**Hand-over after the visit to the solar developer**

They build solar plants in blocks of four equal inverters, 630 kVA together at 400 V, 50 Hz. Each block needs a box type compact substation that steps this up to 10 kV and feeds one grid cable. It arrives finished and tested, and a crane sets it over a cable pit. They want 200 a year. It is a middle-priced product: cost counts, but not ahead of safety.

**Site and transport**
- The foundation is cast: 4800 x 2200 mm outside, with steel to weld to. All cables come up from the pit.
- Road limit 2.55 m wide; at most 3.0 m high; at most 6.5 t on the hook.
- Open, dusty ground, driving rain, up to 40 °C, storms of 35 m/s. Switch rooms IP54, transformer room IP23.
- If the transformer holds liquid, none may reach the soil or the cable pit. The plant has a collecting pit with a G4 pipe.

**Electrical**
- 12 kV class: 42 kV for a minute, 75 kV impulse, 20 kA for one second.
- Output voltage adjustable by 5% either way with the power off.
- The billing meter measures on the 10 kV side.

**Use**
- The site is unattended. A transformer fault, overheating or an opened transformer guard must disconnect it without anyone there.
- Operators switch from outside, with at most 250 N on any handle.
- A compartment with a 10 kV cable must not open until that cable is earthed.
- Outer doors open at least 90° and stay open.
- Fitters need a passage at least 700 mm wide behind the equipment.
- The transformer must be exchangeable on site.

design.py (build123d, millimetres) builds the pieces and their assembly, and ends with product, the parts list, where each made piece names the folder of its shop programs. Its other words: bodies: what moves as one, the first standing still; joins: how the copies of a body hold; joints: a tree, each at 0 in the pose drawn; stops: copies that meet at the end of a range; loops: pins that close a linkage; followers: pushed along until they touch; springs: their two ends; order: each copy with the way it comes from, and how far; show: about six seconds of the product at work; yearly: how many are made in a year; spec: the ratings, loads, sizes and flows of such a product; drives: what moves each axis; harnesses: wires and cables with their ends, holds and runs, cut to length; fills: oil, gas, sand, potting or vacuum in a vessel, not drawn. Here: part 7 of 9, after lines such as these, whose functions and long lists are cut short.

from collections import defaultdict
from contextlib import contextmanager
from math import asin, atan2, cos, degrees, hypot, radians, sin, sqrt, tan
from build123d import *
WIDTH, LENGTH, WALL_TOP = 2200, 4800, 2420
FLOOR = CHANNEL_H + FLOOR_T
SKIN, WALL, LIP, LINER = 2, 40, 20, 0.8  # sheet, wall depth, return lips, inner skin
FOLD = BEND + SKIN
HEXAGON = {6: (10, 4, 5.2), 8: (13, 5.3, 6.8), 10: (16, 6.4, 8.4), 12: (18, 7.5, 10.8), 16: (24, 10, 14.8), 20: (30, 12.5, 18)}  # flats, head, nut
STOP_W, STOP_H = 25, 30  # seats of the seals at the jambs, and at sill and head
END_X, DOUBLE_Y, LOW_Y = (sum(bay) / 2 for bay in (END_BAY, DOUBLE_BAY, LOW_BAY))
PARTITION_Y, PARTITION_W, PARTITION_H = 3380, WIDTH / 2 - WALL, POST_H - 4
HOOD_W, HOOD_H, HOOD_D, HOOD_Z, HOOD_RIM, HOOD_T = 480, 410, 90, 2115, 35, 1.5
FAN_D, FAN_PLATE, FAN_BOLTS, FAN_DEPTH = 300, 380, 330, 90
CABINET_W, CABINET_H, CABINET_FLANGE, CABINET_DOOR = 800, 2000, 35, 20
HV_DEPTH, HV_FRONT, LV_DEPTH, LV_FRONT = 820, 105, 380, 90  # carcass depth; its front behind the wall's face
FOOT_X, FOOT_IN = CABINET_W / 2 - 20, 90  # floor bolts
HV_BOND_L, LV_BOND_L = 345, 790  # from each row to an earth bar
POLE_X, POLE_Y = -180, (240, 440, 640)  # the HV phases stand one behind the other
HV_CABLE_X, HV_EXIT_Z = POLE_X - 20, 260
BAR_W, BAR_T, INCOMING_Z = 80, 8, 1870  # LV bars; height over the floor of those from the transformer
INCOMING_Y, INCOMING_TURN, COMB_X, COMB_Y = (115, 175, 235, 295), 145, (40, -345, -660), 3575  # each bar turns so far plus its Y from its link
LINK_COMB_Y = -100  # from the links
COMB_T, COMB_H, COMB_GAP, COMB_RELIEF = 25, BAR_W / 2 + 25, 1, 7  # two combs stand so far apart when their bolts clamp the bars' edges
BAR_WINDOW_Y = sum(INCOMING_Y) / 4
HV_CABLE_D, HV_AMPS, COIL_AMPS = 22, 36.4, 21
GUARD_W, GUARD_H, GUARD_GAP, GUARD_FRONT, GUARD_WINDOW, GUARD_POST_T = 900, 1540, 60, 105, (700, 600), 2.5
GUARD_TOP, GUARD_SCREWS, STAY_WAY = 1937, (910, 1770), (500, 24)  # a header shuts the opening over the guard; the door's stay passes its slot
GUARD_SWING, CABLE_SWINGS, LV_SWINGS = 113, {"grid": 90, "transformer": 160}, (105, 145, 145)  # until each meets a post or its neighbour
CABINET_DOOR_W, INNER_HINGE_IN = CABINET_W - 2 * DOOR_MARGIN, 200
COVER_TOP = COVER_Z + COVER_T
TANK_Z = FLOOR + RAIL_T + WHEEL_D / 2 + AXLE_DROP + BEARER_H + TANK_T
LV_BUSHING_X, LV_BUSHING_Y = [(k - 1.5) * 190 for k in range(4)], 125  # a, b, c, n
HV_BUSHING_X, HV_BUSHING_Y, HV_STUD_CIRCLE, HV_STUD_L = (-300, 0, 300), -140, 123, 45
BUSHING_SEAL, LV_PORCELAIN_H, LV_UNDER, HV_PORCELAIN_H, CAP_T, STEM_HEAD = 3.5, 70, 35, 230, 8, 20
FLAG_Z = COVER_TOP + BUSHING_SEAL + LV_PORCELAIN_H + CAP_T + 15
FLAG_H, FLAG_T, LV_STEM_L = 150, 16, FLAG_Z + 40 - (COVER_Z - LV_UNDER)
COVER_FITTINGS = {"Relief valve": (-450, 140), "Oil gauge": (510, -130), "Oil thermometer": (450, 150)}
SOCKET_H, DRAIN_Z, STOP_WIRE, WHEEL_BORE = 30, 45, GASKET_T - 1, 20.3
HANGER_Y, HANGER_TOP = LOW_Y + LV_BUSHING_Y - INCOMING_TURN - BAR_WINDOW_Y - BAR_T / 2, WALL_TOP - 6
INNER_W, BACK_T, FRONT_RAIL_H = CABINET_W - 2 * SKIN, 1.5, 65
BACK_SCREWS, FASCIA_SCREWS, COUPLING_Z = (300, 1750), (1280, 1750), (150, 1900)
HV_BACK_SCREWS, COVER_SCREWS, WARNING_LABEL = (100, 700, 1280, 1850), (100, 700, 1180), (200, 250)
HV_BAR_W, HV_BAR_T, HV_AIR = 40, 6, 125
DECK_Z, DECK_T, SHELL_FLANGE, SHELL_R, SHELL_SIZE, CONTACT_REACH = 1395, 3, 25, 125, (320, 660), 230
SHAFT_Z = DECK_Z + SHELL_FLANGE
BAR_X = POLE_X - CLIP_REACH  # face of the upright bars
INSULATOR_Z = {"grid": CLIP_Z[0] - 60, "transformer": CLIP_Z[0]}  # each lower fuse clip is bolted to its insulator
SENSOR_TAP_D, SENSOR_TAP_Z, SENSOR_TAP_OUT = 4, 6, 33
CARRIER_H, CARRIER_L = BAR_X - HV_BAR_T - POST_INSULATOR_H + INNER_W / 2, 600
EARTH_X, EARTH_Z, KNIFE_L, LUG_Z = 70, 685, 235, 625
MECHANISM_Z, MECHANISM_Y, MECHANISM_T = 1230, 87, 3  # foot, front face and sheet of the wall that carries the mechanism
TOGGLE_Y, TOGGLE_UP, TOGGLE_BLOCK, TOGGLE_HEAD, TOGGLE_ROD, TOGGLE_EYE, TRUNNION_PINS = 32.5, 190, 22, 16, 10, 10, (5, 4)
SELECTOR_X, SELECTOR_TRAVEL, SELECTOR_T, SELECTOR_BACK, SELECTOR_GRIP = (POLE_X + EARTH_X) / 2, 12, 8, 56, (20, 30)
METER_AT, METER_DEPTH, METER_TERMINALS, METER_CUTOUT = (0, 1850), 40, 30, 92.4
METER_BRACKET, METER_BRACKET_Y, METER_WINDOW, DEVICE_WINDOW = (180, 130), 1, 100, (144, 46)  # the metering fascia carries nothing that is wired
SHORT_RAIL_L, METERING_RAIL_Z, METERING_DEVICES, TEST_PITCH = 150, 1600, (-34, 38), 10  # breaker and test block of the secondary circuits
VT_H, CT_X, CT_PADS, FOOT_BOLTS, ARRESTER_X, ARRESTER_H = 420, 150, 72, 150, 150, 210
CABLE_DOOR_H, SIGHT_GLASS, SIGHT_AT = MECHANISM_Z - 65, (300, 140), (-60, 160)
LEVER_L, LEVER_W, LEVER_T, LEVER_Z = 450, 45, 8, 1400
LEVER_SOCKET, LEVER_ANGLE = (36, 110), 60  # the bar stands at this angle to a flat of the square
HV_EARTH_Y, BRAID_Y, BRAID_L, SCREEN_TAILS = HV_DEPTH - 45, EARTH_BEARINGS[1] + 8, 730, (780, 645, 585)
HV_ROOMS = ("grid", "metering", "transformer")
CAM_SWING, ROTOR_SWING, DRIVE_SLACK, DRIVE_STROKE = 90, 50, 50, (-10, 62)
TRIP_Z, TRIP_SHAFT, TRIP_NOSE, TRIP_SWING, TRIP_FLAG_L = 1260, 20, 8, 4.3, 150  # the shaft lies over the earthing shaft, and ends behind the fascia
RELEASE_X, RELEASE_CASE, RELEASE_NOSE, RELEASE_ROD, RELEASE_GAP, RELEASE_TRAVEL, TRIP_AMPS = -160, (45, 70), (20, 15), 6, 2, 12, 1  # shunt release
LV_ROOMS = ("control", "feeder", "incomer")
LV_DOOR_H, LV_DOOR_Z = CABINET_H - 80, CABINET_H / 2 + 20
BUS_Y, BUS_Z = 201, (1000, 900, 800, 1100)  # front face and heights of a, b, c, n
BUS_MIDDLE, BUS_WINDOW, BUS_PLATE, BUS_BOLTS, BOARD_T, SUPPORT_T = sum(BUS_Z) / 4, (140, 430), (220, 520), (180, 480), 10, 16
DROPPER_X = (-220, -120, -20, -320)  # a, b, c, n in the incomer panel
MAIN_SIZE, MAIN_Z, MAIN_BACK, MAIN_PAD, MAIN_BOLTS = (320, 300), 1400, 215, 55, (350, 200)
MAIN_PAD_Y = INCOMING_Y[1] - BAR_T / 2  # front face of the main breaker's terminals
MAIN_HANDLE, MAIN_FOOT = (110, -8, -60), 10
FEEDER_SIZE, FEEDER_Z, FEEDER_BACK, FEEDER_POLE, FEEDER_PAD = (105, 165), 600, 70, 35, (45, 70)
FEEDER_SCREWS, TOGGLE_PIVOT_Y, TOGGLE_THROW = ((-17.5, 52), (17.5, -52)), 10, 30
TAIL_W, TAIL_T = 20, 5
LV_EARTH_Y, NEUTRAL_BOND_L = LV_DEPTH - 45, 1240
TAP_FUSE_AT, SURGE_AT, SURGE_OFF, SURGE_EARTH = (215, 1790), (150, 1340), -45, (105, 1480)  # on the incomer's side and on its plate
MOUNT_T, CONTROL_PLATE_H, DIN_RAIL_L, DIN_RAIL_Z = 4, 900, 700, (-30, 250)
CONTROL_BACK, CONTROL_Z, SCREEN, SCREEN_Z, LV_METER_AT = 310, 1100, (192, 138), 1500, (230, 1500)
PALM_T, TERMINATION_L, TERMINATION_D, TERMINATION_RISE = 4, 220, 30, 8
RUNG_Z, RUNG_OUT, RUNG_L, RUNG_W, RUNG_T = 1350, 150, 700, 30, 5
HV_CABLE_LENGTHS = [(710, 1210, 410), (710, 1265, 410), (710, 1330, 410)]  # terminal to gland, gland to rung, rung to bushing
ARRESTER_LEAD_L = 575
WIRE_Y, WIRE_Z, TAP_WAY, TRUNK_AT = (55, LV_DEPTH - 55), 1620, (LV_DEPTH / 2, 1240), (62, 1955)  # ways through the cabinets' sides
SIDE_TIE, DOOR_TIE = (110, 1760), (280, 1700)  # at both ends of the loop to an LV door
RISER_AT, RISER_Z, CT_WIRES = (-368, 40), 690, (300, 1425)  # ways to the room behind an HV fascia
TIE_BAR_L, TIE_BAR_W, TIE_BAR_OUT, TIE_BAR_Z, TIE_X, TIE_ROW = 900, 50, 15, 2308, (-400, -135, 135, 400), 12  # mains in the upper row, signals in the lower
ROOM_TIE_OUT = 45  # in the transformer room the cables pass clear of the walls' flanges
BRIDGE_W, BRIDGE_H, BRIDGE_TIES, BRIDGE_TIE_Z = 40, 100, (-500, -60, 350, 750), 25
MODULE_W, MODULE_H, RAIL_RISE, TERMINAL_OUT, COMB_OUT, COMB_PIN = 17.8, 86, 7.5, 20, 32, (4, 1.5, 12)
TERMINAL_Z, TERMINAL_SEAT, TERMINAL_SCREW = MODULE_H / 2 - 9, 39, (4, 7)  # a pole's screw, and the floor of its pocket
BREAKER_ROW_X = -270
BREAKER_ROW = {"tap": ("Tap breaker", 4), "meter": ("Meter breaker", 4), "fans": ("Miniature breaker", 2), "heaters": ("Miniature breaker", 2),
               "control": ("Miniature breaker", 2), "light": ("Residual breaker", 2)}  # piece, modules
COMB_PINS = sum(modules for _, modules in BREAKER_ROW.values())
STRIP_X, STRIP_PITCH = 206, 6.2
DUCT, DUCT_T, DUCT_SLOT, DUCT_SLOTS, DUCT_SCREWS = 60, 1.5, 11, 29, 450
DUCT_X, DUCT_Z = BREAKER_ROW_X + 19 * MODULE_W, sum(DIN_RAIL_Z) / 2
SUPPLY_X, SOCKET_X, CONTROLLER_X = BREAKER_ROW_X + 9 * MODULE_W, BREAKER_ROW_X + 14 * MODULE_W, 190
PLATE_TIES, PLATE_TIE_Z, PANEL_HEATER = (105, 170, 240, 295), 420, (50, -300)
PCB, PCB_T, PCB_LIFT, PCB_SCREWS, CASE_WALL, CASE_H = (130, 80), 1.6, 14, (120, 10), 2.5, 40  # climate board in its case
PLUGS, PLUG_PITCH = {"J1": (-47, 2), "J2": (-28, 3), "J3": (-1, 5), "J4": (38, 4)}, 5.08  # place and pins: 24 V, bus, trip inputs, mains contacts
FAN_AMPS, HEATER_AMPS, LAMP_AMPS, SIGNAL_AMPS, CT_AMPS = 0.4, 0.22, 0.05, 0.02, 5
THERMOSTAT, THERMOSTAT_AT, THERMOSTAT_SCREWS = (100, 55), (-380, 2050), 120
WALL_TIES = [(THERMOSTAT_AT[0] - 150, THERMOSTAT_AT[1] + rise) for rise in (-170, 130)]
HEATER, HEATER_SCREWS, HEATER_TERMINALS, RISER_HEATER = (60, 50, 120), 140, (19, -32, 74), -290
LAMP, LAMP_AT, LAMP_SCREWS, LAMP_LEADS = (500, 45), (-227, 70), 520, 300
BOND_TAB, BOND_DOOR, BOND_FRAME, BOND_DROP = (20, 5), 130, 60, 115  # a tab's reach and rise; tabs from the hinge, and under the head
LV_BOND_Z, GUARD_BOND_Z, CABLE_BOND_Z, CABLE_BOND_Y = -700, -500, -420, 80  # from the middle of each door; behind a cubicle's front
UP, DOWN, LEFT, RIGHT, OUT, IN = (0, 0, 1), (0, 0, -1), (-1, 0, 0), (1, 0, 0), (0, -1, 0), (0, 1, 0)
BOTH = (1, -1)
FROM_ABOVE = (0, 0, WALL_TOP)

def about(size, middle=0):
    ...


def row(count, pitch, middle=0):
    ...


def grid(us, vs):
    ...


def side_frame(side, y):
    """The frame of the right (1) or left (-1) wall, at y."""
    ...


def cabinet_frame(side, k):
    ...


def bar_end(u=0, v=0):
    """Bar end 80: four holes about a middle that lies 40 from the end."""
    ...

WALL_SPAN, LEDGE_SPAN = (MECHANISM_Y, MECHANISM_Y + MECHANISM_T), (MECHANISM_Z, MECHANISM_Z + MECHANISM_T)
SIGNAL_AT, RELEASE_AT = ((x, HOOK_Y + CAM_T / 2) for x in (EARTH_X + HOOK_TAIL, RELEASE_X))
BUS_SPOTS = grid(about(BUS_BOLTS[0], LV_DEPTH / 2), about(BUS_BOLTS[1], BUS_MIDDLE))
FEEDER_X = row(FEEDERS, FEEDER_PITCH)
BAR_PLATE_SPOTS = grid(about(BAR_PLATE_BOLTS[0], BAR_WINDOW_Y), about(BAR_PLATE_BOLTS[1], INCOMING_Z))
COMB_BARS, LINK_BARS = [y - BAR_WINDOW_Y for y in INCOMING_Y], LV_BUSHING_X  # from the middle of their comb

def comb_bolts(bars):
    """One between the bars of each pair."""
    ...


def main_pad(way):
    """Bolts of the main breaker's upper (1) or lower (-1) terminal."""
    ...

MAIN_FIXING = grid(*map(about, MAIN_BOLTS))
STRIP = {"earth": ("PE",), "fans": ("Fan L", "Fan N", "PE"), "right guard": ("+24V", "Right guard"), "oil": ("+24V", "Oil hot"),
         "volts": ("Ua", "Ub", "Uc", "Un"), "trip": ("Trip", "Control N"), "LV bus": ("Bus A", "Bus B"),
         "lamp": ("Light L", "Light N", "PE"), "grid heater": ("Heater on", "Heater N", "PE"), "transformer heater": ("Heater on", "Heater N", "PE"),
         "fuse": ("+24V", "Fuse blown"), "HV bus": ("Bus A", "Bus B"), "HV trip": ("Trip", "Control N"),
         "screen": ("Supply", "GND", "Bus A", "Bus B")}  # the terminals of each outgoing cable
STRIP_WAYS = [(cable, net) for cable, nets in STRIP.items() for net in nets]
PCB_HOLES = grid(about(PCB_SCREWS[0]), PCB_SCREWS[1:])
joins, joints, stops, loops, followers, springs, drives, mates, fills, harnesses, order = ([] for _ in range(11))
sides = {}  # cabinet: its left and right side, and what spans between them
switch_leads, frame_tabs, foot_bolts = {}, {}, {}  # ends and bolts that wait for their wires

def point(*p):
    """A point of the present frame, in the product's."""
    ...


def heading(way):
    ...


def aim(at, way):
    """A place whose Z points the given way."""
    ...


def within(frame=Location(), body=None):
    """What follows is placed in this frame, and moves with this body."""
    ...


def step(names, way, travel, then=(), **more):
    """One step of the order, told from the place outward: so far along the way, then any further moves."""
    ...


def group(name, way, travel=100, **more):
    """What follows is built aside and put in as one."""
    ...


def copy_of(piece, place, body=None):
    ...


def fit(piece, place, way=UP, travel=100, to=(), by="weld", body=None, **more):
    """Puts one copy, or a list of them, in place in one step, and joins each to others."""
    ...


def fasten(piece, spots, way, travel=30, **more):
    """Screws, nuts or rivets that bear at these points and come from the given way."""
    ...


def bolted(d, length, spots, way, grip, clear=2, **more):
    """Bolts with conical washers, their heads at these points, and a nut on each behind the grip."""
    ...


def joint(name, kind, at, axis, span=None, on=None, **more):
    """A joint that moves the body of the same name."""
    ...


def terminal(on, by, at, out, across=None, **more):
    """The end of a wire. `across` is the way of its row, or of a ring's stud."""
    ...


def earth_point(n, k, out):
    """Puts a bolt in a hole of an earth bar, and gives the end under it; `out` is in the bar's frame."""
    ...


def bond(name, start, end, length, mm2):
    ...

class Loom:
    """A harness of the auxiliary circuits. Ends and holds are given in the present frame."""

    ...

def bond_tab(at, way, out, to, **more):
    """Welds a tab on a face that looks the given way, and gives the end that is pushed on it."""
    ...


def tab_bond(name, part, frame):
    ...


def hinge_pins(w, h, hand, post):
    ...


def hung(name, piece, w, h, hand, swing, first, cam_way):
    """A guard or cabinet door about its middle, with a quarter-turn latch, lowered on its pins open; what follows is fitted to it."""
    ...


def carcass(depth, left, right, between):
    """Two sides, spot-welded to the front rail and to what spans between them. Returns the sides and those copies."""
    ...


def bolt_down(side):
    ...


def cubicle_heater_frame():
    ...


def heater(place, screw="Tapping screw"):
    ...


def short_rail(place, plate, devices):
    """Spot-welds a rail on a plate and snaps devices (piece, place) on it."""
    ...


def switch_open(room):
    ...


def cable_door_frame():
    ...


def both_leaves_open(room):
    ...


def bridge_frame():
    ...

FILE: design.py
def hang_cable_doors():
    """A switch cubicle's door opens only on an earthed cable. The metering cubicle has no switch, so it has a screwed cover and no door."""
    for k in (0, 2):
        room = HV_ROOMS[k]
        earthed = switch_open(room) | {f"{room} selector": SELECTOR_TRAVEL, f"{room} earthing": CAM_SWING}
        door = CABINET_DOOR_W, CABLE_DOOR_H, -1, CABLE_SWINGS[room], both_leaves_open("HV") | earthed, [(0, 0, -200), (0, HV_DEPTH + 100, 0), FROM_ABOVE]
        with within(cabinet_frame(1, k) * cable_door_frame()):
            with hung(f"{room} cable door", "Cable door", *door) as sheet:
                tab = bond_tab((BOND_FRAME - CABINET_DOOR_W / 2, SKIN - CABINET_DOOR, CABLE_BOND_Z), IN, DOWN, sheet)
                fit("Sight glass", Pos(SIGHT_AT[0], SKIN - CABINET_DOOR, SIGHT_AT[1]), IN, to=sheet, by="glue")
            with within(cable_door_frame().inverse(), f"{room} cable door"):
                fit("Door catch", Pos(EARTH_X, 0, EARTH_Z), LEFT, 40, to=sheet, then=door[-1])  # set to the hung door
            tab_bond(f"{room} cable door", tab, frame_tabs[room])
    with within(cabinet_frame(1, 1)):
        cover = fit("Metering cover", Pos(), OUT, 30, then=[(0, 0, 2 * STOP_H), (0, -300, 0)])
        fasten("Tapping screw", [(x, -SKIN, z) for x, z in grid(about(2 * FOOT_X), COVER_SCREWS)], OUT)
        fit("Warning label", Pos(0, -SKIN, COVER_SCREWS[-1] - WARNING_LABEL[1]), OUT, to=cover, by="glue")


def fit_fascias():
    for k, room in enumerate(HV_ROOMS):
        with within(cabinet_frame(1, k)):
            if room == "metering":
                fit("Power meter", Pos(*BRACKET_METER), OUT, to="Meter bracket-1", by="snap")
                fit("Metering fascia", Pos(), OUT, 300)
            else:
                if room == "transformer":
                    fit("Trip flag", Pos(EARTH_X, 0, TRIP_Z), OUT, to="Trip shaft-1", by="glue", body="trip shaft")
                plate = fit("Switch fascia" if room == "grid" else "Fuse fascia", Pos(), OUT, 40, then=[(30 - 30 * k, 0, 0), (0, -300, 0)])
            fasten("Tapping screw", [(x, -SKIN, z) for x, z in grid(about(2 * FOOT_X), FASCIA_SCREWS)], OUT)
            if room != "metering":
                fit("Live indicator", Pos(*FASCIA_METER), OUT, to=plate, by="snap")
    with within(lever_frame() * Pos(-LEVER_L / 2, -(LEVER_W + 3 * FOLD) / 2, 0)), group("operating lever", UP, WALL_TOP):
        bar = fit("Operating lever", Pos(), to="Lever ledge-1", by="rests")
        fit("Lever socket", Pos(0, 0, LEVER_T) * Rot(Z=LEVER_ANGLE), to=bar)


def lever_frame():
    return cabinet_frame(1, 0) * Pos(-CABINET_W / 2, POLE_Y[1], LEVER_Z) * Rot(Z=-90)


def bar_joint(middle, way, grip, length=30, **more):
    """Four bolts, from the given way, into a nut plate behind the grip."""
    with within(aim(middle, way)):
        fit("Nut plate", Pos(0, 0, -grip) * Rot(X=180), DOWN, 20)
        return fasten(f"Washer bolt M12x{length}", [(u, v, 0) for u, v in bar_end()], UP, length + 2, **more)


def lv_carcass(room, left, right, plate, place):
    sides[room] = carcass(LV_DEPTH, left, right, [(plate, place)])
    with within(Pos(0, 0, LV_DOOR_Z)):
        hinge_pins(CABINET_DOOR_W, LV_DOOR_H, 1, sides[room][1])
        frame_tabs[room] = bond_tab((INNER_W / 2, BOND_FRAME, LV_BOND_Z), LEFT, DOWN, sides[room][1])


def feeder_panel():
    lv_carcass("feeder", "LV inner side", "LV inner side", "Feeder plate", Pos(0, FEEDER_BACK, FEEDER_Z))
    for s in BOTH:
        fit("Bus support", Pos(s * (INNER_W - SUPPORT_T) / 2, 0, 0), (-s, 0, 0))
    fit("LV busbar", [Pos(0, BUS_Y, z) for z in BUS_Z], LEFT, CABINET_W + 20)
    for n, x in enumerate(FEEDER_X, 1):
        with within(Pos(x, 0, FEEDER_Z)):
            unit = [copy_of("Feeder breaker", Pos()), copy_of("Feeder toggle", Pos(0, TOGGLE_PIVOT_Y, 0) * Rot(X=-TOGGLE_THROW / 2), f"feeder {n}")]
            step(unit, OUT, 100)
            joint(f"feeder {n}", "hinge", (0, TOGGLE_PIVOT_Y, 0), RIGHT, (0, TOGGLE_THROW), holds_by=unit)
    fasten("Breaker screw", [(x + u, 2, FEEDER_Z + v) for x in FEEDER_X for u, v in FEEDER_SCREWS], OUT, 90)
    for phase, off, z in zip("abc", row(3, FEEDER_POLE), BUS_Z):
        fit(f"Feeder tail {phase}", [Pos(x + off, 0, FEEDER_Z + FEEDER_PAD[1]) for x in FEEDER_X], OUT, 250)
        fasten("Washer bolt M8x16", [spot for x in FEEDER_X for spot in ((x + off, FEEDER_PAD[0] - TAIL_T, FEEDER_Z + FEEDER_PAD[1]),
                                                                          (x + off, BUS_Y - TAIL_T, z + 5))], OUT, 250)


def tap_fuse_frame():
    return Pos(INNER_W / 2, *TAP_FUSE_AT) * Rot(Z=-90)


def incomer_panel():
    lv_carcass("incomer", "LV bar side", "LV inner side", "Main plate", Pos(0, MAIN_BACK, MAIN_Z))
    _, right, plate = sides["incomer"]
    short_rail(Pos(SURGE_AT[0], MAIN_BACK, SURGE_AT[1]), plate, [("Surge protector", SURGE_OFF)])
    short_rail(tap_fuse_frame(), right, [("Tap fuse holder", 0)])
    with within(Pos(DROPPER_X[1], 0, MAIN_Z)):
        unit = [copy_of("Main breaker", Pos()), copy_of("Charging handle", Pos(*MAIN_HANDLE), "charging handle")]
        step(unit, OUT, 300)
        joint("charging handle", "hinge", MAIN_HANDLE, RIGHT, (0, 60), holds_by=unit, after=both_leaves_open("LV"))
        fasten("Washer bolt M8x16", [(x, MAIN_BACK + MOUNT_T, z) for x, z in MAIN_FIXING], IN)


def rail_frame(n):
    """On the lips of the control panel's lower (1) or upper (2) rail."""
    return Pos(0, CONTROL_BACK - RAIL_RISE, CONTROL_Z + DIN_RAIL_Z[n - 1])


def breaker_row():
    """Each device's circuit, piece, copy and place."""
    x, seen = BREAKER_ROW_X, ["Meter breaker"]  # the first of these is in the metering cubicle
    for circuit, (piece, modules) in BREAKER_ROW.items():
        seen.append(piece)
        yield circuit, piece, f"{piece}-{seen.count(piece)}", x + modules * MODULE_W / 2
        x += modules * MODULE_W


def control_panel():
    lv_carcass("control", "LV inner side", "LV end side", "Control plate", Pos(0, CONTROL_BACK, CONTROL_Z))
    fit("Bus end cover", Pos((BOARD_T - INNER_W) / 2, 0, 0), RIGHT)
    with within(Pos(0, CONTROL_BACK, CONTROL_Z)):
        lower, upper = fit("DIN rail", [Pos(0, 0, z) for z in DIN_RAIL_Z], OUT)
        fit("Wiring duct", Pos(DUCT_X, 0, DUCT_Z), OUT)
        fasten("Screw M4x8", [(x, -1, z) for x, z in grid(about(DIN_RAIL_L - 75), DIN_RAIL_Z)] + [(x, -DUCT_T, DUCT_Z) for x in about(DUCT_SCREWS, DUCT_X)],
               OUT, 80)
        heater(Pos(PANEL_HEATER[0], 0, PANEL_HEATER[1]), "Screw M4x8")
    with within(rail_frame(2)):
        for _, piece, _, x in breaker_row():
            fit(piece, Pos(x, 0, 0), OUT, to=upper, by="snap")
        comb = fit("Comb busbar", Pos(BREAKER_ROW_X + COMB_PINS * MODULE_W / 2, -COMB_OUT, MODULE_H / 2), UP, 20)
        pins = row(COMB_PINS, MODULE_W, BREAKER_ROW_X + COMB_PINS * MODULE_W / 2)
        fasten("Terminal screw", [(x, -COMB_OUT - COMB_PIN[1] / 2 - TERMINAL_SCREW[1], TERMINAL_Z) for x in pins], OUT)  # each clamps a pin of the comb
        fit("Terminal strip", Pos(STRIP_X, 0, 0), OUT, to=upper, by="snap")
    with within(rail_frame(1)):
        for piece, x in (("Power supply", SUPPLY_X), ("Service socket", SOCKET_X), ("Controller base", CONTROLLER_X)):
            fit(piece, Pos(x, 0, 0), OUT, to=lower, by="snap")
        with within(Pos(CONTROLLER_X, 0, 0)):
            fit("Climate board", aim((0, -PCB_LIFT, 0), OUT), OUT)
            fit("Controller cover", Pos(), OUT)
            fasten("Case screw", [(x, -PCB_LIFT - PCB_T - 3, z) for x, z in PCB_HOLES], OUT, 50)
    mates.extend([["Controller base-1", "DIN foot"], [comb, "comb"]])


def build_lv_row():
    front = MAIN_PAD_Y - BAR_T
    with group("LV row", UP, 60, then=[(60, 0, 0), FROM_ABOVE]):
        with within(cabinet_frame(-1, 1)):
            feeder_panel()
        for k, way, panel, cover, length in ((2, LEFT, incomer_panel, 0, 16), (0, RIGHT, control_panel, BOARD_T, 30)):
            with within(cabinet_frame(-1, k)), group(f"{LV_ROOMS[k]} panel", way, CABINET_W):
                panel()
            with within(cabinet_frame(-1, 1)):
                spots = [(way[0] * (CABINET_W / 2 + SKIN + cover), y, z) for y, z in BUS_SPOTS]
                bolts = fasten(f"Washer bolt M8x{length}", spots, way, length + CABINET_FLANGE, then=[(0, -LV_DEPTH, 0)])
                if not cover:
                    lug = terminal(bolts[2], "ring M8", spots[2], DOWN, way)
        with within(cabinet_frame(-1, 2)):
            for phase, x, z in zip("abc", DROPPER_X, BUS_Z):
                fit("Bus spacer", Pos(x, BUS_Y, z), OUT)
                fit(f"Bus dropper {phase}", Pos(x, front + BAR_T / 2, 0), OUT, 250)
                fasten("Washer bolt M12x30", [(x + u, front, v) for u, v in main_pad(-1)], OUT, 250)
                bar_joint((x, front, z), OUT, BUS_Y + BAR_T - front, 60)
    bolt_down(-1)
    bond("LV row bond", lug, earth_point(5, 0, LEFT), LV_BOND_L, 70)


def lv_ct_z(k):
    """The current transformers are staggered."""
    return MAIN_Z + MAIN_SIZE[1] / 2 + MAIN_PAD + 10 + 55 * (k % 2)

def bar_clamp(upper, lower, place, notches):
    """Two combs, bolted together on the bars that lie in these notches."""
    with within(place):
        fit(upper, Pos(), UP, BAR_W)
        fit(lower, Rot(Y=180), DOWN, BAR_W)
        bolted(10, 150, [(0, y, COMB_H) for y in comb_bolts(notches)], UP, 2 * COMB_H)


def connect_lv_row():
    """The bars between the transformer's flexible links and the main breaker."""
    with within(cabinet_frame(-1, 2)):
        fit("Bar plate", Pos(-CABINET_W / 2 - SKIN - SUPPORT_T, 0, 0), LEFT)
        fasten("Washer bolt M8x16", [(-INNER_W / 2, y, z) for y, z in BAR_PLATE_SPOTS], RIGHT, 80, then=[FROM_ABOVE])
    joint_y, flag_z = LOW_Y + LV_BUSHING_Y, TANK_Z + FLAG_Z + FLAG_H - BAR_W / 2
    with group("incoming bars", IN, 475, then=[(0, 0, 376), (0, -30, 0), FROM_ABOVE]):
        for phase, x in zip("abcn", LV_BUSHING_X):
            bar = fit(f"Incoming bar {phase}", Pos(x - FLAG_T / 2 - BAR_T, joint_y, FLOOR + INCOMING_Z))
            fit("Flexible link", Pos(x - FLAG_T / 2, joint_y, flag_z), IN, to=bar, by="solder")  # a lap, brazed by torch
        with within(Pos(0, 0, FLOOR + INCOMING_Z)):
            for x in COMB_X:
                passing = [y for y, end in zip(COMB_BARS[::-1], LV_BUSHING_X) if end > x]
                bar_clamp("Bar hanger", "Bar comb", Pos(x, HANGER_Y, 0), passing)
            bar_clamp("Link comb", "Link comb", Pos(-FLAG_T / 2 - 1.5 * BAR_T, joint_y + LINK_COMB_Y, 0) * Rot(Z=90), LINK_BARS)
            bar_clamp("Bar comb", "Bar comb", Pos(LV_FRONT + BAR_WINDOW_Y - WIDTH / 2, COMB_Y, 0) * Rot(Z=90), COMB_BARS)
    for x in LV_BUSHING_X:
        fasten("Washer bolt M12x30", [(x - FLAG_T / 2 - BAR_T, y, z) for y, z in bar_end(joint_y, flag_z)], LEFT, 60, then=[(0, 200, 0), FROM_ABOVE])
    with within(cabinet_frame(-1, 2)):
        front = MAIN_PAD_Y - BAR_T
        fit("Neutral dropper", Pos(DROPPER_X[3], BUS_Y + 1.5 * BAR_T, 0), RIGHT, then=[(0, 300, 0)])
        bolts = bar_joint((DROPPER_X[3], BUS_Y + 2 * BAR_T, BUS_Z[3]), IN, 2 * BAR_T)
        u, v = bar_end()[-1]
        star = terminal(bolts[-1], "ring M12", (DROPPER_X[3] + u, BUS_Y + 2 * BAR_T, BUS_Z[3] - v), RIGHT, IN)
        bond("Neutral bond", star, earth_point(5, 1, RIGHT), NEUTRAL_BOND_L, 120)
        bar_joint((DROPPER_X[3], INCOMING_Y[3] + BAR_T / 2, INCOMING_Z), IN, 2 * BAR_T)
        for k, (piece, turn) in enumerate((("Cranked dropper", 180), ("Straight dropper", 0), ("Cranked dropper", 0))):
            x = DROPPER_X[k]
            with group(f"main dropper {'abc'[k]}", OUT, 400), within(Pos(x, front + BAR_T / 2, 0)):
                bar = fit(piece, Rot(Z=turn))
                fit("LV current transformer", Pos(0, 0, lv_ct_z(k)), DOWN, 250, to=bar, by="clamp")
            fasten("Washer bolt M12x30", [(x + u, front, v) for u, v in main_pad(1)], OUT, 250)
            bar_joint((x, INCOMING_Y[k] - 1.5 * BAR_T, INCOMING_Z), OUT, 2 * BAR_T)


def hang_lv_doors():
    for k, room in enumerate(LV_ROOMS):
        door = CABINET_DOOR_W, LV_DOOR_H, 1, LV_SWINGS[k], both_leaves_open("LV"), [FROM_ABOVE]
        with within(cabinet_frame(-1, k) * Pos(0, 0, LV_DOOR_Z)):
            with hung(f"{room} door", f"{room.title()} door", *door) as sheet:
                if room != "feeder":
                    piece, (x, z) = ("Touch screen", (0, SCREEN_Z)) if room == "control" else ("Power meter", LV_METER_AT)
                    fit(piece, Pos(x, -CABINET_DOOR, z - LV_DOOR_Z), OUT, to=sheet, by="snap")
                    fit("Tie bridge", Pos(DOOR_TIE[0], SKIN - CABINET_DOOR, DOOR_TIE[1] - LV_DOOR_Z) * Rot(Y=90), IN, to=sheet)
                tab = bond_tab((CABINET_DOOR_W / 2 - BOND_FRAME, SKIN - CABINET_DOOR, LV_BOND_Z), IN, DOWN, sheet)
            tab_bond(f"{room} door", tab, frame_tabs[room])


def tie_bar_frames(side):
    """On a side's partition, and over its transformer door or hatch."""
    return [frame * Pos(0, SKIN, TIE_BAR_Z) for frame in (Pos(side * PARTITION_W / 2, PARTITION_Y, 0), side_frame(side, LOW_Y))]


def set_cable_bars():
    """Returns the HV cables' rung."""
    for side, walls in ((1, ("HV partition-1", "Fan panel-1")), (-1, ("LV partition-1", "Fan panel-2"))):
        for frame, wall in zip(tie_bar_frames(side), walls):
            with within(frame):
                fit("Tie bar", Pos(), IN, to=wall, then=[(-side * 20, 0, 0), FROM_ABOVE])
    fit("Wall bridge", [Pos(x, PARTITION_Y + SKIN, z) * Rot(Y=90) for x, z in WALL_TIES], IN, to="LV partition-1")
    return fit("Cable rung", Pos(0, PARTITION_Y + SKIN, RUNG_Z), IN, to=["HV partition-1", "LV partition-1"])


def room_ties(loom, side, bar, xs, row_z):
    """Ties on a side's first (0) or second (1) tie bar, counted from the middle of the house to its far end."""
    with within(tie_bar_frames(side)[bar]):
        return [loom.tie(f"Tie bar-{2 - side + bar}", (side * x, ROOM_TIE_OUT + 5, row_z), (side, 0, 0)) for x in xs]


def run(stations, lengths):
    """Ends and holds in turn, with the free length from each to the next."""
    return [item for pair in zip(stations, lengths) for item in pair] + [stations[-1]]


def strip_x(*cables):
    """The middle of these cables' terminals."""
    xs = [x for x, (cable, _) in zip(row(len(STRIP_WAYS), STRIP_PITCH, STRIP_X), STRIP_WAYS) if cable in cables]
    return sum(xs) / len(xs)


def strip_ways(net):
    """Every terminal of a net; a wire loops from each to the next."""
    return [f"X {cable}.{nets.index(net) + 1}" for cable, nets in STRIP.items() if net in nets]


def wire_bar_taps():
    """Each lead from a bar is a short, sleeved core that lies apart from the others: to the tap's fuses over the main breaker, and to the surge
    protector beside it."""
    front, surge_x, y = MAIN_PAD_Y - BAR_T, SURGE_AT[0] + SURGE_OFF, MAIN_BACK - RAIL_RISE - TERMINAL_OUT
    with within(cabinet_frame(-1, 2)):
        for k, (phase, on, pole) in enumerate(zip("abc", ("Cranked dropper-1", "Straight dropper-1", "Cranked dropper-2"), row(3, MODULE_W))):
            loom, (u, v) = Loom(f"Tap {phase}"), bar_end(DROPPER_X[k], INCOMING_Z)[-1]
            with within(tap_fuse_frame()):
                loom.ferrules("fuse", "Tap fuse holder-1", (-pole, -RAIL_RISE - TERMINAL_OUT, MODULE_H / 2), UP)
            loom.run(loom.end("bar", on, "ring M12", (u + 3, INCOMING_Y[k] - 1.5 * BAR_T, v), RIGHT, OUT), "fuse", cover="sleeve")
            loom.wire(f"Bar {phase}", 10, 7, "bar.1", "fuse.1")
            loom.lay()
            loom, (u, v) = Loom(f"Surge {phase}"), main_pad(-1)[-1]
            ahead = (surge_x - 60, front - 90 + 25 * k, v - 60 + 10 * k)
            loom.run(loom.end("bar", f"Bus dropper {phase}-1", "ring M12", (DROPPER_X[k] + u, front, v - 3), DOWN, OUT), ahead,
                     loom.ferrules("surge", "Surge protector-1", (surge_x - pole, y, SURGE_AT[1] - MODULE_H / 2), DOWN), cover="sleeve")
            loom.wire(f"Main {phase}", 10, 0, "bar.1", "surge.1")
            loom.lay()
        loom, spot = Loom("Surge earth"), (SURGE_EARTH[0], MAIN_BACK, SURGE_EARTH[1])
        bolt, = fasten("Washer bolt M8x16", [spot], OUT, 120, then=[FROM_ABOVE])
        loom.run(loom.ferrules("surge", "Surge protector-1", (surge_x, y, SURGE_AT[1] + MODULE_H / 2), UP), loom.end("plate", bolt, "ring M8", spot, DOWN, OUT))
        loom.wire("PE", 16, 0, "surge.1", "plate.1")
        loom.lay()


def wire_control_panel():
    """From the tap's fuses to the row of breakers, and on through the duct to supply, socket, board and terminals."""
    loom, y = Loom("Control panel"), -TERMINAL_OUT
    with within(cabinet_frame(-1, 0)):
        side = loom.grommet(13, (-INNER_W / 2, *TAP_WAY), RIGHT, RIGHT, then=[FROM_ABOVE])
    with within(cabinet_frame(-1, 1)):
        between = loom.grommet(9, (-INNER_W / 2, *TAP_WAY), RIGHT, RIGHT, then=[(60, 0, 0), FROM_ABOVE])
    with within(cabinet_frame(-1, 2)):
        with within(tap_fuse_frame()):
            loom.ferrules("fuses", "Tap fuse holder-1", (0, y - RAIL_RISE, -MODULE_H / 2), DOWN, LEFT, MODULE_W)
        loom.bundle("fuses", loom.mount(sides["incomer"][1], (INNER_W / 2 - 6, TAP_WAY[0], MAIN_Z + 150), DOWN), between, side)
    with within(cabinet_frame(-1, 1)):
        spot = (FEEDER_X[-2] + FEEDER_POLE, BUS_Y, BUS_Z[3] + 5)
        fasten("Washer bolt M8x16", [spot], OUT, 60, then=[FROM_ABOVE])
        loom.run(loom.end("bar n", "LV busbar-4", "ring M8", spot, UP, OUT), side)
        loom.ends["earth bar"] = earth_point(4, 0, LEFT)
        loom.run("earth bar", *(loom.mount(sides["feeder"][1], (INNER_W / 2 - 3, LV_EARTH_Y, z), UP) for z in (250, 650, 1050)), side)
    with within(cabinet_frame(-1, 0) * rail_frame(2)):
        drop, lower = DUCT_Z - DIN_RAIL_Z[1], DIN_RAIL_Z[0] - DIN_RAIL_Z[1] + MODULE_H / 2
        forks = {x: loom.hold("fork", (x, y, drop), RIGHT) for x in row(3, 9 * MODULE_W, DUCT_X + 1.5 * MODULE_W)}
        loom.run(side, forks[min(forks)])
        loom.run(*forks.values(), **{"in": "Wiring duct-1"})

        def to_duct(end, x, way):
            """From an end over (1) or under (-1) the duct through the nearest slot to the nearest fork."""
            slot = min(row(DUCT_SLOTS, MODULE_W, DUCT_X), key=lambda at: abs(at - x))
            fork = min((at for at in forks if abs(at - slot) > MODULE_W), key=lambda at: abs(at - slot))
            loom.run(end, *((slot, y, drop + way * z) for z in about(24, DUCT / 2)[::-1]), forks[fork], dressed=True)

        for circuit, _, copy, x in breaker_row():
            loom.ferrules(circuit, copy, (x, y, -MODULE_H / 2), DOWN, pitch=MODULE_W)
            if circuit == "tap":
                loom.bundle(side, circuit)
            else:
                to_duct(circuit, x, 1)
        for cable in STRIP:
            to_duct(loom.ferrules(f"X {cable}", "Terminal strip-1", (strip_x(cable), y, -MODULE_H / 2), DOWN), strip_x(cable), 1)
        for end, on, x in (("mains", "Power supply-1", SUPPLY_X - MODULE_W), ("24 V", "Power supply-1", SUPPLY_X + MODULE_W),
                           ("socket", "Service socket-1", SOCKET_X)):
            to_duct(loom.ferrules(end, on, (x, y, lower), UP), x, -1)
        for ref, (x, _) in PLUGS.items():
            loom.ends[ref] = {"board": "Climate board-1", "ref": ref, "fitted_in_place": True}  # screw plugs, wired in the panel
            to_duct(ref, CONTROLLER_X + x, -1)
        x, z = PANEL_HEATER
        to_duct(loom.ferrules("heater", "Cabinet heater-3", tuple(Vector(x, RAIL_RISE, z - DIN_RAIL_Z[1]) + HEATER_TERMINALS), UP), x, -1)
    for n, (phase, source) in enumerate(zip("abcn", ("fuses.1", "fuses.2", "fuses.3", "bar n.1")), 1):
        loom.wire(phase, 6, 7, source, f"tap.{n}")
        loom.wire(f"U{phase}", 1.5, SIGNAL_AMPS, f"meter.{n}", *strip_ways(f"U{phase}"))
    loom.wire("PE", 6, 0, "earth bar.1", "X earth.1")
    loom.wire("PE", 1.5, 0, *strip_ways("PE"), "socket.3", "heater.3")
    for net, amps, before, beyond in (("Fan L", 2 * FAN_AMPS, ["fans.1"], []), ("Fan N", 2 * FAN_AMPS, ["fans.2"], []),
                                      ("Heater L", 3 * HEATER_AMPS, ["heaters.1", "J4.2"], []), ("Heater on", 3 * HEATER_AMPS, ["J4.1"], ["heater.1"]),
                                      ("Heater N", 3 * HEATER_AMPS, ["heaters.2"], ["heater.2"]),
                                      ("Control L", 2 * TRIP_AMPS, ["control.1", "mains.1", "J4.4"], []),
                                      ("Control N", 2 * TRIP_AMPS, ["control.2", "mains.2"], []), ("Trip", 2 * TRIP_AMPS, ["J4.3"], []),
                                      ("Light L", 6, ["light.1", "socket.1"], []), ("Light N", 6, ["light.2", "socket.2"], [])):
        loom.wire(net, 1.5, amps, *before, *strip_ways(net), *beyond)
    for net, amps, *before in (("Supply", 0.5, "24 V.1", "J1.1"), ("GND", 0.4, "J2.3"), ("Bus A", SIGNAL_AMPS, "J2.1"), ("Bus B", SIGNAL_AMPS, "J2.2"),
                               ("+24V", SIGNAL_AMPS, "J3.1"), ("Right guard", SIGNAL_AMPS, "J3.3"), ("Oil hot", SIGNAL_AMPS, "J3.4"),
                               ("Fuse blown", SIGNAL_AMPS, "J3.5")):
        loom.wire(net, 0.75, amps, *before, *strip_ways(net))
    loom.wire("GND", 0.75, 0.5, "24 V.2", "J1.2")
    loom.lay()
    with within(cabinet_frame(-1, 0)):
        fit("Duct lid", Pos(DUCT_X, CONTROL_BACK - DUCT, CONTROL_Z + DUCT_Z), OUT, 60, to="Wiring duct-1", by="snap", then=[FROM_ABOVE])


def from_strip(loom, n, cables):
    """Cables (name, kind, amps) from the terminals to ends of their names. Returns the control plate's tie that gathers them."""
    with within(cabinet_frame(-1, 0)):
        tie = loom.tie("Control plate-1", (PLATE_TIES[n], CONTROL_BACK - (8 if len(cables) > 1 else 4), CONTROL_Z + PLATE_TIE_Z), UP)
        with within(rail_frame(2)):
            for name, kind, amps in cables:
                loom.run(loom.ferrules(f"X {name}", "Terminal strip-1", (strip_x(name), -TERMINAL_OUT, MODULE_H / 2), UP), tie)
                loom.cable(kind, f"X {name}", name, STRIP[name], amps)
    return tie


def along_lv_row(loom, y):
    """The grommets from the control panel to the incomer."""
    holds = []
    for k in (0, 1):
        with within(cabinet_frame(-1, k)):
            holds.append(loom.grommet(15, (-INNER_W / 2, y, WIRE_Z), RIGHT, LEFT, then=[(60, 0, 0), FROM_ABOVE]))
    return holds


def thermostat_end(loom, x, way):
    (w, depth), (u, v) = THERMOSTAT, THERMOSTAT_AT
    return loom.ferrules("fans", "Room thermostat-1", (u + x, PARTITION_Y + SKIN + depth / 2, v + way * w / 2), (0, 0, way))


def wire_transformer_room():
    """Along the back of the LV row to the fans' thermostat, the guard's switch and the oil thermometer."""
    loom, (u, v), wall = Loom("Transformer room"), THERMOSTAT_AT, PARTITION_Y + SKIN
    tie = from_strip(loom, 0, [("fans", "3x1.5 cable", 2 * FAN_AMPS), *((name, "2x0.75 cable", SIGNAL_AMPS) for name in ("right guard", "oil"))])
    grommets = along_lv_row(loom, WIRE_Y[1])
    with within(cabinet_frame(-1, 2)):
        piece, = fasten("Gland M25", [(-INNER_W / 2, WIRE_Y[1], WIRE_Z)], RIGHT, 80, then=[(0, 150, 0), FROM_ABOVE])
        fasten("Gland nut M25", [(-CABINET_W / 2, WIRE_Y[1], WIRE_Z)], LEFT, 80, then=[(0, 50, 0), FROM_ABOVE])
        gland = loom.hold("gland", (10 - INNER_W / 2, WIRE_Y[1], WIRE_Z), LEFT, by=piece)
    with within(Pos(u, wall, v)):
        fit("Room thermostat", Pos(), IN)
        fasten("Tapping screw", [(x, 3, 0) for x in about(THERMOSTAT_SCREWS)], IN)
    low, high = (loom.tie(f"Wall bridge-{n}", (x, wall + ROOM_TIE_OUT + 8, z), UP) for n, (x, z) in enumerate(WALL_TIES, 1))
    loom.bundle(tie, *grommets, gland, low, thermostat_end(loom, 0, -1))
    loom.bundle(low, high)
    loom.ends["right guard"] = switch_leads["right guard switch"]
    corner, behind_header = down_fan_panel(loom)
    loom.bundle(high, *room_ties(loom, -1, 0, TIE_X[1::-1], -TIE_ROW), *room_ties(loom, 1, 0, TIE_X, -TIE_ROW),
                *room_ties(loom, 1, 1, TIE_X[:3], -TIE_ROW), corner)
    loom.run(corner, behind_header, "right guard")
    x, y = COVER_FITTINGS["Oil thermometer"]
    loom.end("oil", "Oil thermometer-1", "lead", (x, LOW_Y + y, TANK_Z + COVER_TOP + SOCKET_H + 150), UP)
    loom.run(corner, behind_header, "oil", cover="conduit 10")
    loom.lay()


def down_fan_panel(loom):
    """A mount over the guard's switch, and the way from it past the guard's header."""
    x = TIE_X[-1] - 70
    with within(side_frame(1, LOW_Y)):
        return loom.mount("Fan panel-1", (x, SKIN + 5, GUARD_TOP + 150), DOWN), point(x, GUARD_FRONT + 40, GUARD_TOP + 15)


def meter_end(loom, name, on, at, x, way):
    """The terminals over (1) or under (-1) the block at the back of an instrument whose bezel bears at this place."""
    return loom.ferrules(name, on, (at[0] + x, at[1] + METER_DEPTH + 10, at[2] + way * METER_TERMINALS / 2), (0, 0, way))


def over_hinge(loom, room, r):
    """The ties on a cabinet's side and on its door, for a bundle of this radius; the loop between them stands over the hinge."""
    (y, z), (u, v) = SIDE_TIE, DOOR_TIE
    inside = loom.tie(sides[room][1], (INNER_W / 2 - r, y, z), UP)
    door = loom.tie(f"Tie bridge-{1 if room == 'control' else 2}", (u, SKIN - CABINET_DOOR + TIE_BAR_OUT + r, v), DOWN)
    loom.run(inside, door, cover="spiral")
    return inside, door


def wire_incomer():
    """The meter with its voltages, current transformers and bus, and the main breaker's shunt trip."""
    loom, at, top = Loom("Incomer"), (LV_METER_AT[0], -CABINET_DOOR, LV_METER_AT[1]), MAIN_Z + MAIN_SIZE[1] / 2
    tie = from_strip(loom, 1, [("volts", "4x1.5 cable", SIGNAL_AMPS), ("trip", "2x0.75 cable", TRIP_AMPS), ("LV bus", "2x0.5 screened cable", SIGNAL_AMPS)])
    entry = loom.bundle(tie, *along_lv_row(loom, WIRE_Y[0]))
    with within(cabinet_frame(-1, 2)):
        inside, door = over_hinge(loom, "incomer", 10)
        loom.bundle(entry, inside)
        loom.run(entry, loom.ferrules("trip", "Main breaker-1", (DROPPER_X[1] + MAIN_SIZE[0] / 2, 110, top - 20), RIGHT, IN))
        mounts = [loom.mount("Main breaker-1", (x + 45, 50, top + 6), RIGHT) for x in DROPPER_X[:3]]
        loom.bundle(*mounts, inside)
        for k, (phase, x, mount) in enumerate(zip("abc", DROPPER_X, mounts)):
            loom.run(loom.ferrules(f"CT {phase}", f"LV current transformer-{k + 1}", (x - 20, MAIN_PAD_Y - BAR_T / 2 - 38, lv_ct_z(k) + 22), OUT), mount)
            for n, pin in enumerate(("S1", "S2"), 1):
                loom.wire(f"{pin} {phase}", 2.5, CT_AMPS, f"CT {phase}.{n}", f"amps.{2 * k + n}")
        for name, x, way in (("volts", -20, 1), ("LV bus", 20, 1), ("amps", 0, -1)):
            loom.bundle(door, meter_end(loom, name, "Power meter-1", at, x, way))
    loom.lay()


def wire_screen():
    loom = Loom("Touch screen")
    tie = from_strip(loom, 3, [("screen", "4x0.5 screened cable", 0.4)])
    with within(cabinet_frame(-1, 0)):
        inside, door = over_hinge(loom, "control", 5)
        loom.run(tie, inside)
        loom.run(door, meter_end(loom, "screen", "Touch screen-1", (0, -CABINET_DOOR, SCREEN_Z), 0, 1))
    loom.lay()


FASCIA_METER, BRACKET_METER = ((METER_AT[0], y, METER_AT[1]) for y in (-SKIN, METER_BRACKET_Y))


def up_riser(loom, room, ties, top=SHAFT_Z + TOGGLE_UP + 110):
    """The holds from a cubicle's cable room up to the room behind its fascia; one more keeps the loom off the opening spring."""
    bar, x, (left, _, wall, *_) = f"Riser bar-{('metering', 'grid', 'transformer').index(room) + 1}", -INNER_W / 2, sides[room]
    holds = [loom.tie(bar, (x + TIE_BAR_OUT + 5, RISER_AT[1], RISER_Z + z), UP) for z in ties]
    holds.append(loom.grommet(13 if room == "transformer" else 9, (*RISER_AT, LEDGE_SPAN[1]), UP, UP, then=[(25, 0, 0), (0, -300, 0)]))
    if room == "transformer":
        holds += [loom.mount(left, (x + 6, 22, SHAFT_Z + 30), UP), (x + 12, 20, SHAFT_Z + TOGGLE_UP)]
    return [*holds, loom.mount(wall, (RISER_AT[0] + 80, MECHANISM_Y - 6, top), UP)]


def wire_metering():
    """The voltage transformers reach the HV meter through a breaker, the current transformers through a test block. Both stars are earthed."""
    wall, face, under = sides["metering"][2], MECHANISM_Y - 6, METERING_RAIL_Z - 130

    def device(loom, k, way):
        on, pitch = (("Meter breaker-1", MODULE_W), ("Test block-1", TEST_PITCH))[k]
        at = (METERING_DEVICES[k], MECHANISM_Y - RAIL_RISE - TERMINAL_OUT, METERING_RAIL_Z + way * MODULE_H / 2)
        return loom.ferrules("device", on, at, (0, 0, way), pitch=pitch)

    def star(loom, kind, mm2, amps, foot, mount):
        """Each phase to the device; the other ends to each other, to the device and to the last foot bolt."""
        for n, phase in enumerate("abc", 1):
            loom.wire(f"{kind} {phase}", mm2, amps, f"{phase}.1", f"device.{n}")
        loom.wire(f"{kind} n", mm2, amps, "c.2", "b.2", "a.2", "device.4")
        loom.run(loom.end("earth", foot_bolts[kind][-1], "ring M10", (foot[0], POLE_Y[-1] + FOOT_BOLTS / 2, foot[1] + 8), RIGHT, UP), mount)
        loom.wires.append([f"{kind} n>PE", "c.2", "earth.1", "4 mm2 green-yellow flex"])

    with within(cabinet_frame(1, 1)):
        loom = Loom("Voltage transformers")
        mounts = [loom.mount("Switch room floor-1", (POLE_X + 260, y - 80, 5), OUT) for y in POLE_Y]
        for n, (phase, y, mount) in enumerate(zip("abc", POLE_Y, mounts), 1):
            loom.run(loom.ferrules(phase, f"Voltage transformer-{4 - n}", (POLE_X + 180, y, CARRIER_H + 38), RIGHT, IN), mount)
        star(loom, "VT", 1.5, SIGNAL_AMPS, (POLE_X, CARRIER_H), mounts[-1])
        loom.bundle(*mounts[::-1], *((x, 65, 30) for x in about(240, POLE_X + 20)[::-1]), *up_riser(loom, "metering", TIE_X, under - 70),
                    loom.mount(wall, (-130, face, under), RIGHT), device(loom, 0, -1))
        loom.lay()
        loom = Loom("Current transformers")
        mounts = [loom.mount("CT shelf-1", (CT_WIRES[0], y - 70, DECK_Z + 6), OUT) for y in POLE_Y]
        for n, (phase, y, mount) in enumerate(zip("abc", POLE_Y, mounts), 1):
            loom.run(loom.ferrules(phase, f"HV current transformer-{n}", (CT_X + 90, y, DECK_Z + CARRIER_H + 35), RIGHT, IN), mount)
        star(loom, "CT", 2.5, CT_AMPS, (CT_X, DECK_Z + CARRIER_H), mounts[-1])
        loom.bundle(*mounts[::-1], loom.grommet(9, (CT_WIRES[0], MECHANISM_Y, CT_WIRES[1]), OUT, OUT, then=[(0, -300, 0)]),
                    loom.mount(wall, (150, face, under), LEFT), device(loom, 1, -1))
        loom.lay()
        for k, (name, x, mm2, amps) in enumerate((("Meter volts", -24, 1.5, SIGNAL_AMPS), ("Meter amps", 16, 2.5, CT_AMPS))):
            loom = Loom(name)
            loom.bundle(device(loom, k, 1), meter_end(loom, "meter", "Power meter-2", BRACKET_METER, x, -1))
            for n, phase in enumerate("abcn", 1):
                loom.wire(f"{name} {phase}", mm2, amps, f"device.{n}", f"meter.{n}")
            loom.lay()


def wire_aisle():
    """Over the bridge to the lamp and the HV row: heaters, the fuse signal and the meter's bus, with the leads of the live indicators."""
    loom, (y, z) = Loom("Aisle"), TRUNK_AT
    tie = from_strip(loom, 2, [("lamp", "3x0.75 cable", LAMP_AMPS), ("grid heater", "3x0.75 cable", HEATER_AMPS),
                               ("transformer heater", "3x0.75 cable", HEATER_AMPS),
                               ("fuse", "2x0.75 cable", SIGNAL_AMPS), ("HV bus", "2x0.5 screened cable", SIGNAL_AMPS), ("HV trip", "2x0.75 cable", TRIP_AMPS)])
    with within(cabinet_frame(-1, 0)):
        way_out = loom.grommet(17, (CABINET_W / 2, LV_DEPTH - y, z), RIGHT, RIGHT, then=[FROM_ABOVE])
    with within(bridge_frame()):
        ties = [loom.tie("Cable bridge-1", (x, BRIDGE_W / 2 - SKIN - 9, BRIDGE_TIE_Z), RIGHT) for x in BRIDGE_TIES]
        last = loom.bundle(tie, way_out, (BRIDGE_TIES[0] - 130, -BRIDGE_W, BRIDGE_TIE_Z + 5), *ties)
        loom.run(ties[0], lamp_end(loom, -1))
    for k, room in enumerate(HV_ROOMS):
        with within(cabinet_frame(1, k)):
            wall = sides[room][2]
            last = loom.bundle(last, loom.grommet(13 if k else 15, (-INNER_W / 2, y, z), RIGHT, RIGHT, then=[(50, 0, 0), (0, -300, 0)]),
                               loom.mount(wall, (-200, MECHANISM_Y - 9, z), RIGHT))
            if room == "metering":
                loom.run(last, meter_end(loom, "HV bus", "Power meter-2", BRACKET_METER, 0, 1))
            else:
                wire_switch_cubicle(loom, room, last)
            if room != "transformer":
                last = loom.bundle(last, loom.mount(wall, (200, MECHANISM_Y - 7, z), RIGHT))
    loom.lay()


def wire_switch_cubicle(loom, room, trunk):
    n, (left, _, wall, _) = 1 if room == "grid" else 2, sides[room]
    low, middle, high, grommet, *upper = up_riser(loom, room, TIE_X[1:])
    with within(cubicle_heater_frame()):
        lead = loom.ferrules(f"{room} heater", f"Cabinet heater-{n}", HEATER_TERMINALS, UP)
    loom.bundle(lead, low, middle, high, grommet, *upper, trunk, meter_end(loom, f"{room} indicator", f"Live indicator-{n}", FASCIA_METER, 0, 1))
    z = INSULATOR_Z[room]
    mounts = [loom.mount(left, (4 - INNER_W / 2, y - 70, z + 120), OUT) for y in POLE_Y]
    loom.bundle(*mounts[::-1], high)
    for k, (phase, y, mount) in enumerate(zip("abc", POLE_Y, mounts), 1):
        loom.run(loom.end(f"{room} sensor {phase}", f"Post insulator-{3 * n - 3 + k}", "bullet", (CARRIER_H - INNER_W / 2 + SENSOR_TAP_Z, y, z + SENSOR_TAP_OUT),
                          UP), mount)
        loom.wire(f"Live {room} {phase}", 0.75, 0, f"{room} sensor {phase}.1", f"{room} indicator.{k}")
    loom.wire("PE", 0.75, 0, f"{room} heater.3", f"{room} indicator.4")
    if room == "transformer":
        loom.ends.update({"fuse": switch_leads["fuse signal"], "HV trip": switch_leads["shunt release"]})
        under = [loom.mount(wall, (x, MECHANISM_Y - 10, MECHANISM_Z - drop), LEFT) for x, drop in zip(row(3, -150, -120), (4, 4, 7))]
        loom.run("fuse", (SIGNAL_AT[0] - 45, MECHANISM_Y + 20, MECHANISM_Z - 30), *under, grommet)
        loom.run("HV trip", under[-1])


def lamp_end(loom, side):
    return loom.ferrules("lamp", "Aisle lamp-1", (LAMP_AT[0] + side * LAMP_LEADS / 2, BRIDGE_W / 2 - 2 * SKIN, LAMP_AT[1]), OUT, pitch=PLUG_PITCH)


def wire_door_switch():
    """The lamp lights while the maintenance door is open."""
    loom = Loom("Door switch")
    loom.ends["switch"] = switch_leads["door switch"]
    with within(bridge_frame()):
        lamp_end(loom, 1)
    loom.run("switch", *(loom.mount("Ceiling tray-1", (0, y, WALL_TOP - 4), IN) for y in (200, 480, 760)), "lamp")
    loom.cable("2x0.75 cable", "lamp", "switch", ("Light L", "Light on"), LAMP_AMPS)
    loom.lay()


def wire_fans():
    for n, side in enumerate(BOTH, 1):
        loom = Loom(f"Fan {n}")
        with within(side_frame(side, LOW_Y) * Pos(0, 0, HOOD_Z)):
            loom.end("motor", f"Fan case-{n}", "lead", (0, FAN_DEPTH + 8, 0), IN)
        ties = room_ties(loom, -1, 0, TIE_X[:1] if side > 0 else TIE_X[2:], TIE_ROW)
        if side > 0:
            ties += room_ties(loom, 1, 0, TIE_X, TIE_ROW)
        before_bar = (THERMOSTAT_AT[0] + side * 70, PARTITION_Y + ROOM_TIE_OUT + 25, TIE_BAR_Z - TIE_BAR_W)
        loom.run(thermostat_end(loom, side * 25, 1), before_bar, *ties, *room_ties(loom, side, 1, TIE_X[:1], TIE_ROW), "motor")
        loom.cable("3x1.5 cable", "fans", "motor", ("Fan on", "Fan N", "PE"), FAN_AMPS)
        loom.lay()


def lay_hv_cables(rung):
    """From the fuses to the transformer's bushings, and from the grid terminals to the arresters."""
    stem_y, stem_z = LOW_Y + HV_BUSHING_Y, TANK_Z + COVER_TOP + BUSHING_SEAL + HV_PORCELAIN_H + CAP_T + HEXAGON[12][2]
    rung_y = PARTITION_Y + SKIN + RUNG_OUT + HV_CABLE_D / 2

    def termination(place, on):
        with within(place):
            drawn = fit("Cable termination", Pos(), UP, 60)
            return {"on": on, "drawn": drawn, "by": "mould", "at": point(0, -TERMINATION_L, TERMINATION_RISE), "out": heading(OUT)}

    for n, (y, x, lengths) in enumerate(zip(POLE_Y, HV_BUSHING_X[::-1], HV_CABLE_LENGTHS), 1):
        with within(cabinet_frame(1, 2)):
            fuse = termination(Plane((BAR_X, y, LUG_Z), x_dir=IN, z_dir=RIGHT).location, f"Clip terminal-{n}")
            bolted(12, 30, [(BAR_X + PALM_T, y, LUG_Z)], RIGHT, PALM_T + HV_BAR_T)
            screen = terminal(fuse["drawn"], "lead", (BAR_X + TERMINATION_RISE - TERMINATION_D / 2, y, LUG_Z - TERMINATION_L + 15), LEFT)
            bond(f"Screen L{n}", screen, earth_point(3, 4 - n, DOWN), SCREEN_TAILS[n - 1], 16)
            gland = {"by": f"Gland M40-{n}", "at": point(INNER_W / 2 - 10, y, HV_EXIT_Z), "along": heading(RIGHT)}
        bushing = termination(Pos(x, stem_y, stem_z), f"HV stem-{4 - n}")
        last, = fasten("Brass nut", [(x, stem_y, stem_z + PALM_T)], UP, 40)
        harnesses.append({"name": f"HV cable L{n}", "after": last, "ends": {"fuse": {**fuse, "fitted_in_place": True}, "bushing": bushing},
                          "holds": {"gland": gland, "rung": {"tie": rung, "at": [x, rung_y, RUNG_Z], "along": list(UP)}},
                          "runs": [["fuse", lengths[0], "gland", lengths[1], "rung", lengths[2], "bushing"]],
                          "cables": [{"kind": "1x35 screened cable 12 kV", "d": HV_CABLE_D, "from": "fuse", "to": "bushing",
                                      "cores": [[f"L{n}", "1", "1", "black", HV_AMPS]]}]})
        with within(cabinet_frame(1, 0)):
            bolted(12, 30, [(BAR_X, y, LUG_Z)], RIGHT, HV_BAR_T)
            ends = {"terminal": {"on": f"Grid dropper-{n}", "by": "ring M12", "at": point(BAR_X, y, LUG_Z - 3), "out": heading(DOWN), "row": heading(RIGHT)},
                    "arrester": {"on": f"Surge arrester-{n}", "by": "ring M10", "at": point(ARRESTER_X, y, CARRIER_H + ARRESTER_H), "out": heading(LEFT),
                                 "row": heading(UP)}}
        harnesses.append({"name": f"Arrester lead L{n}", "after": last, "ends": ends, "runs": [["terminal", ARRESTER_LEAD_L, "arrester"]],
                          "wires": [[f"Grid L{n}", "terminal.1", "arrester.1", "16 mm2 black"]]})
    mates.append([bushing["drawn"], "lug M12"])
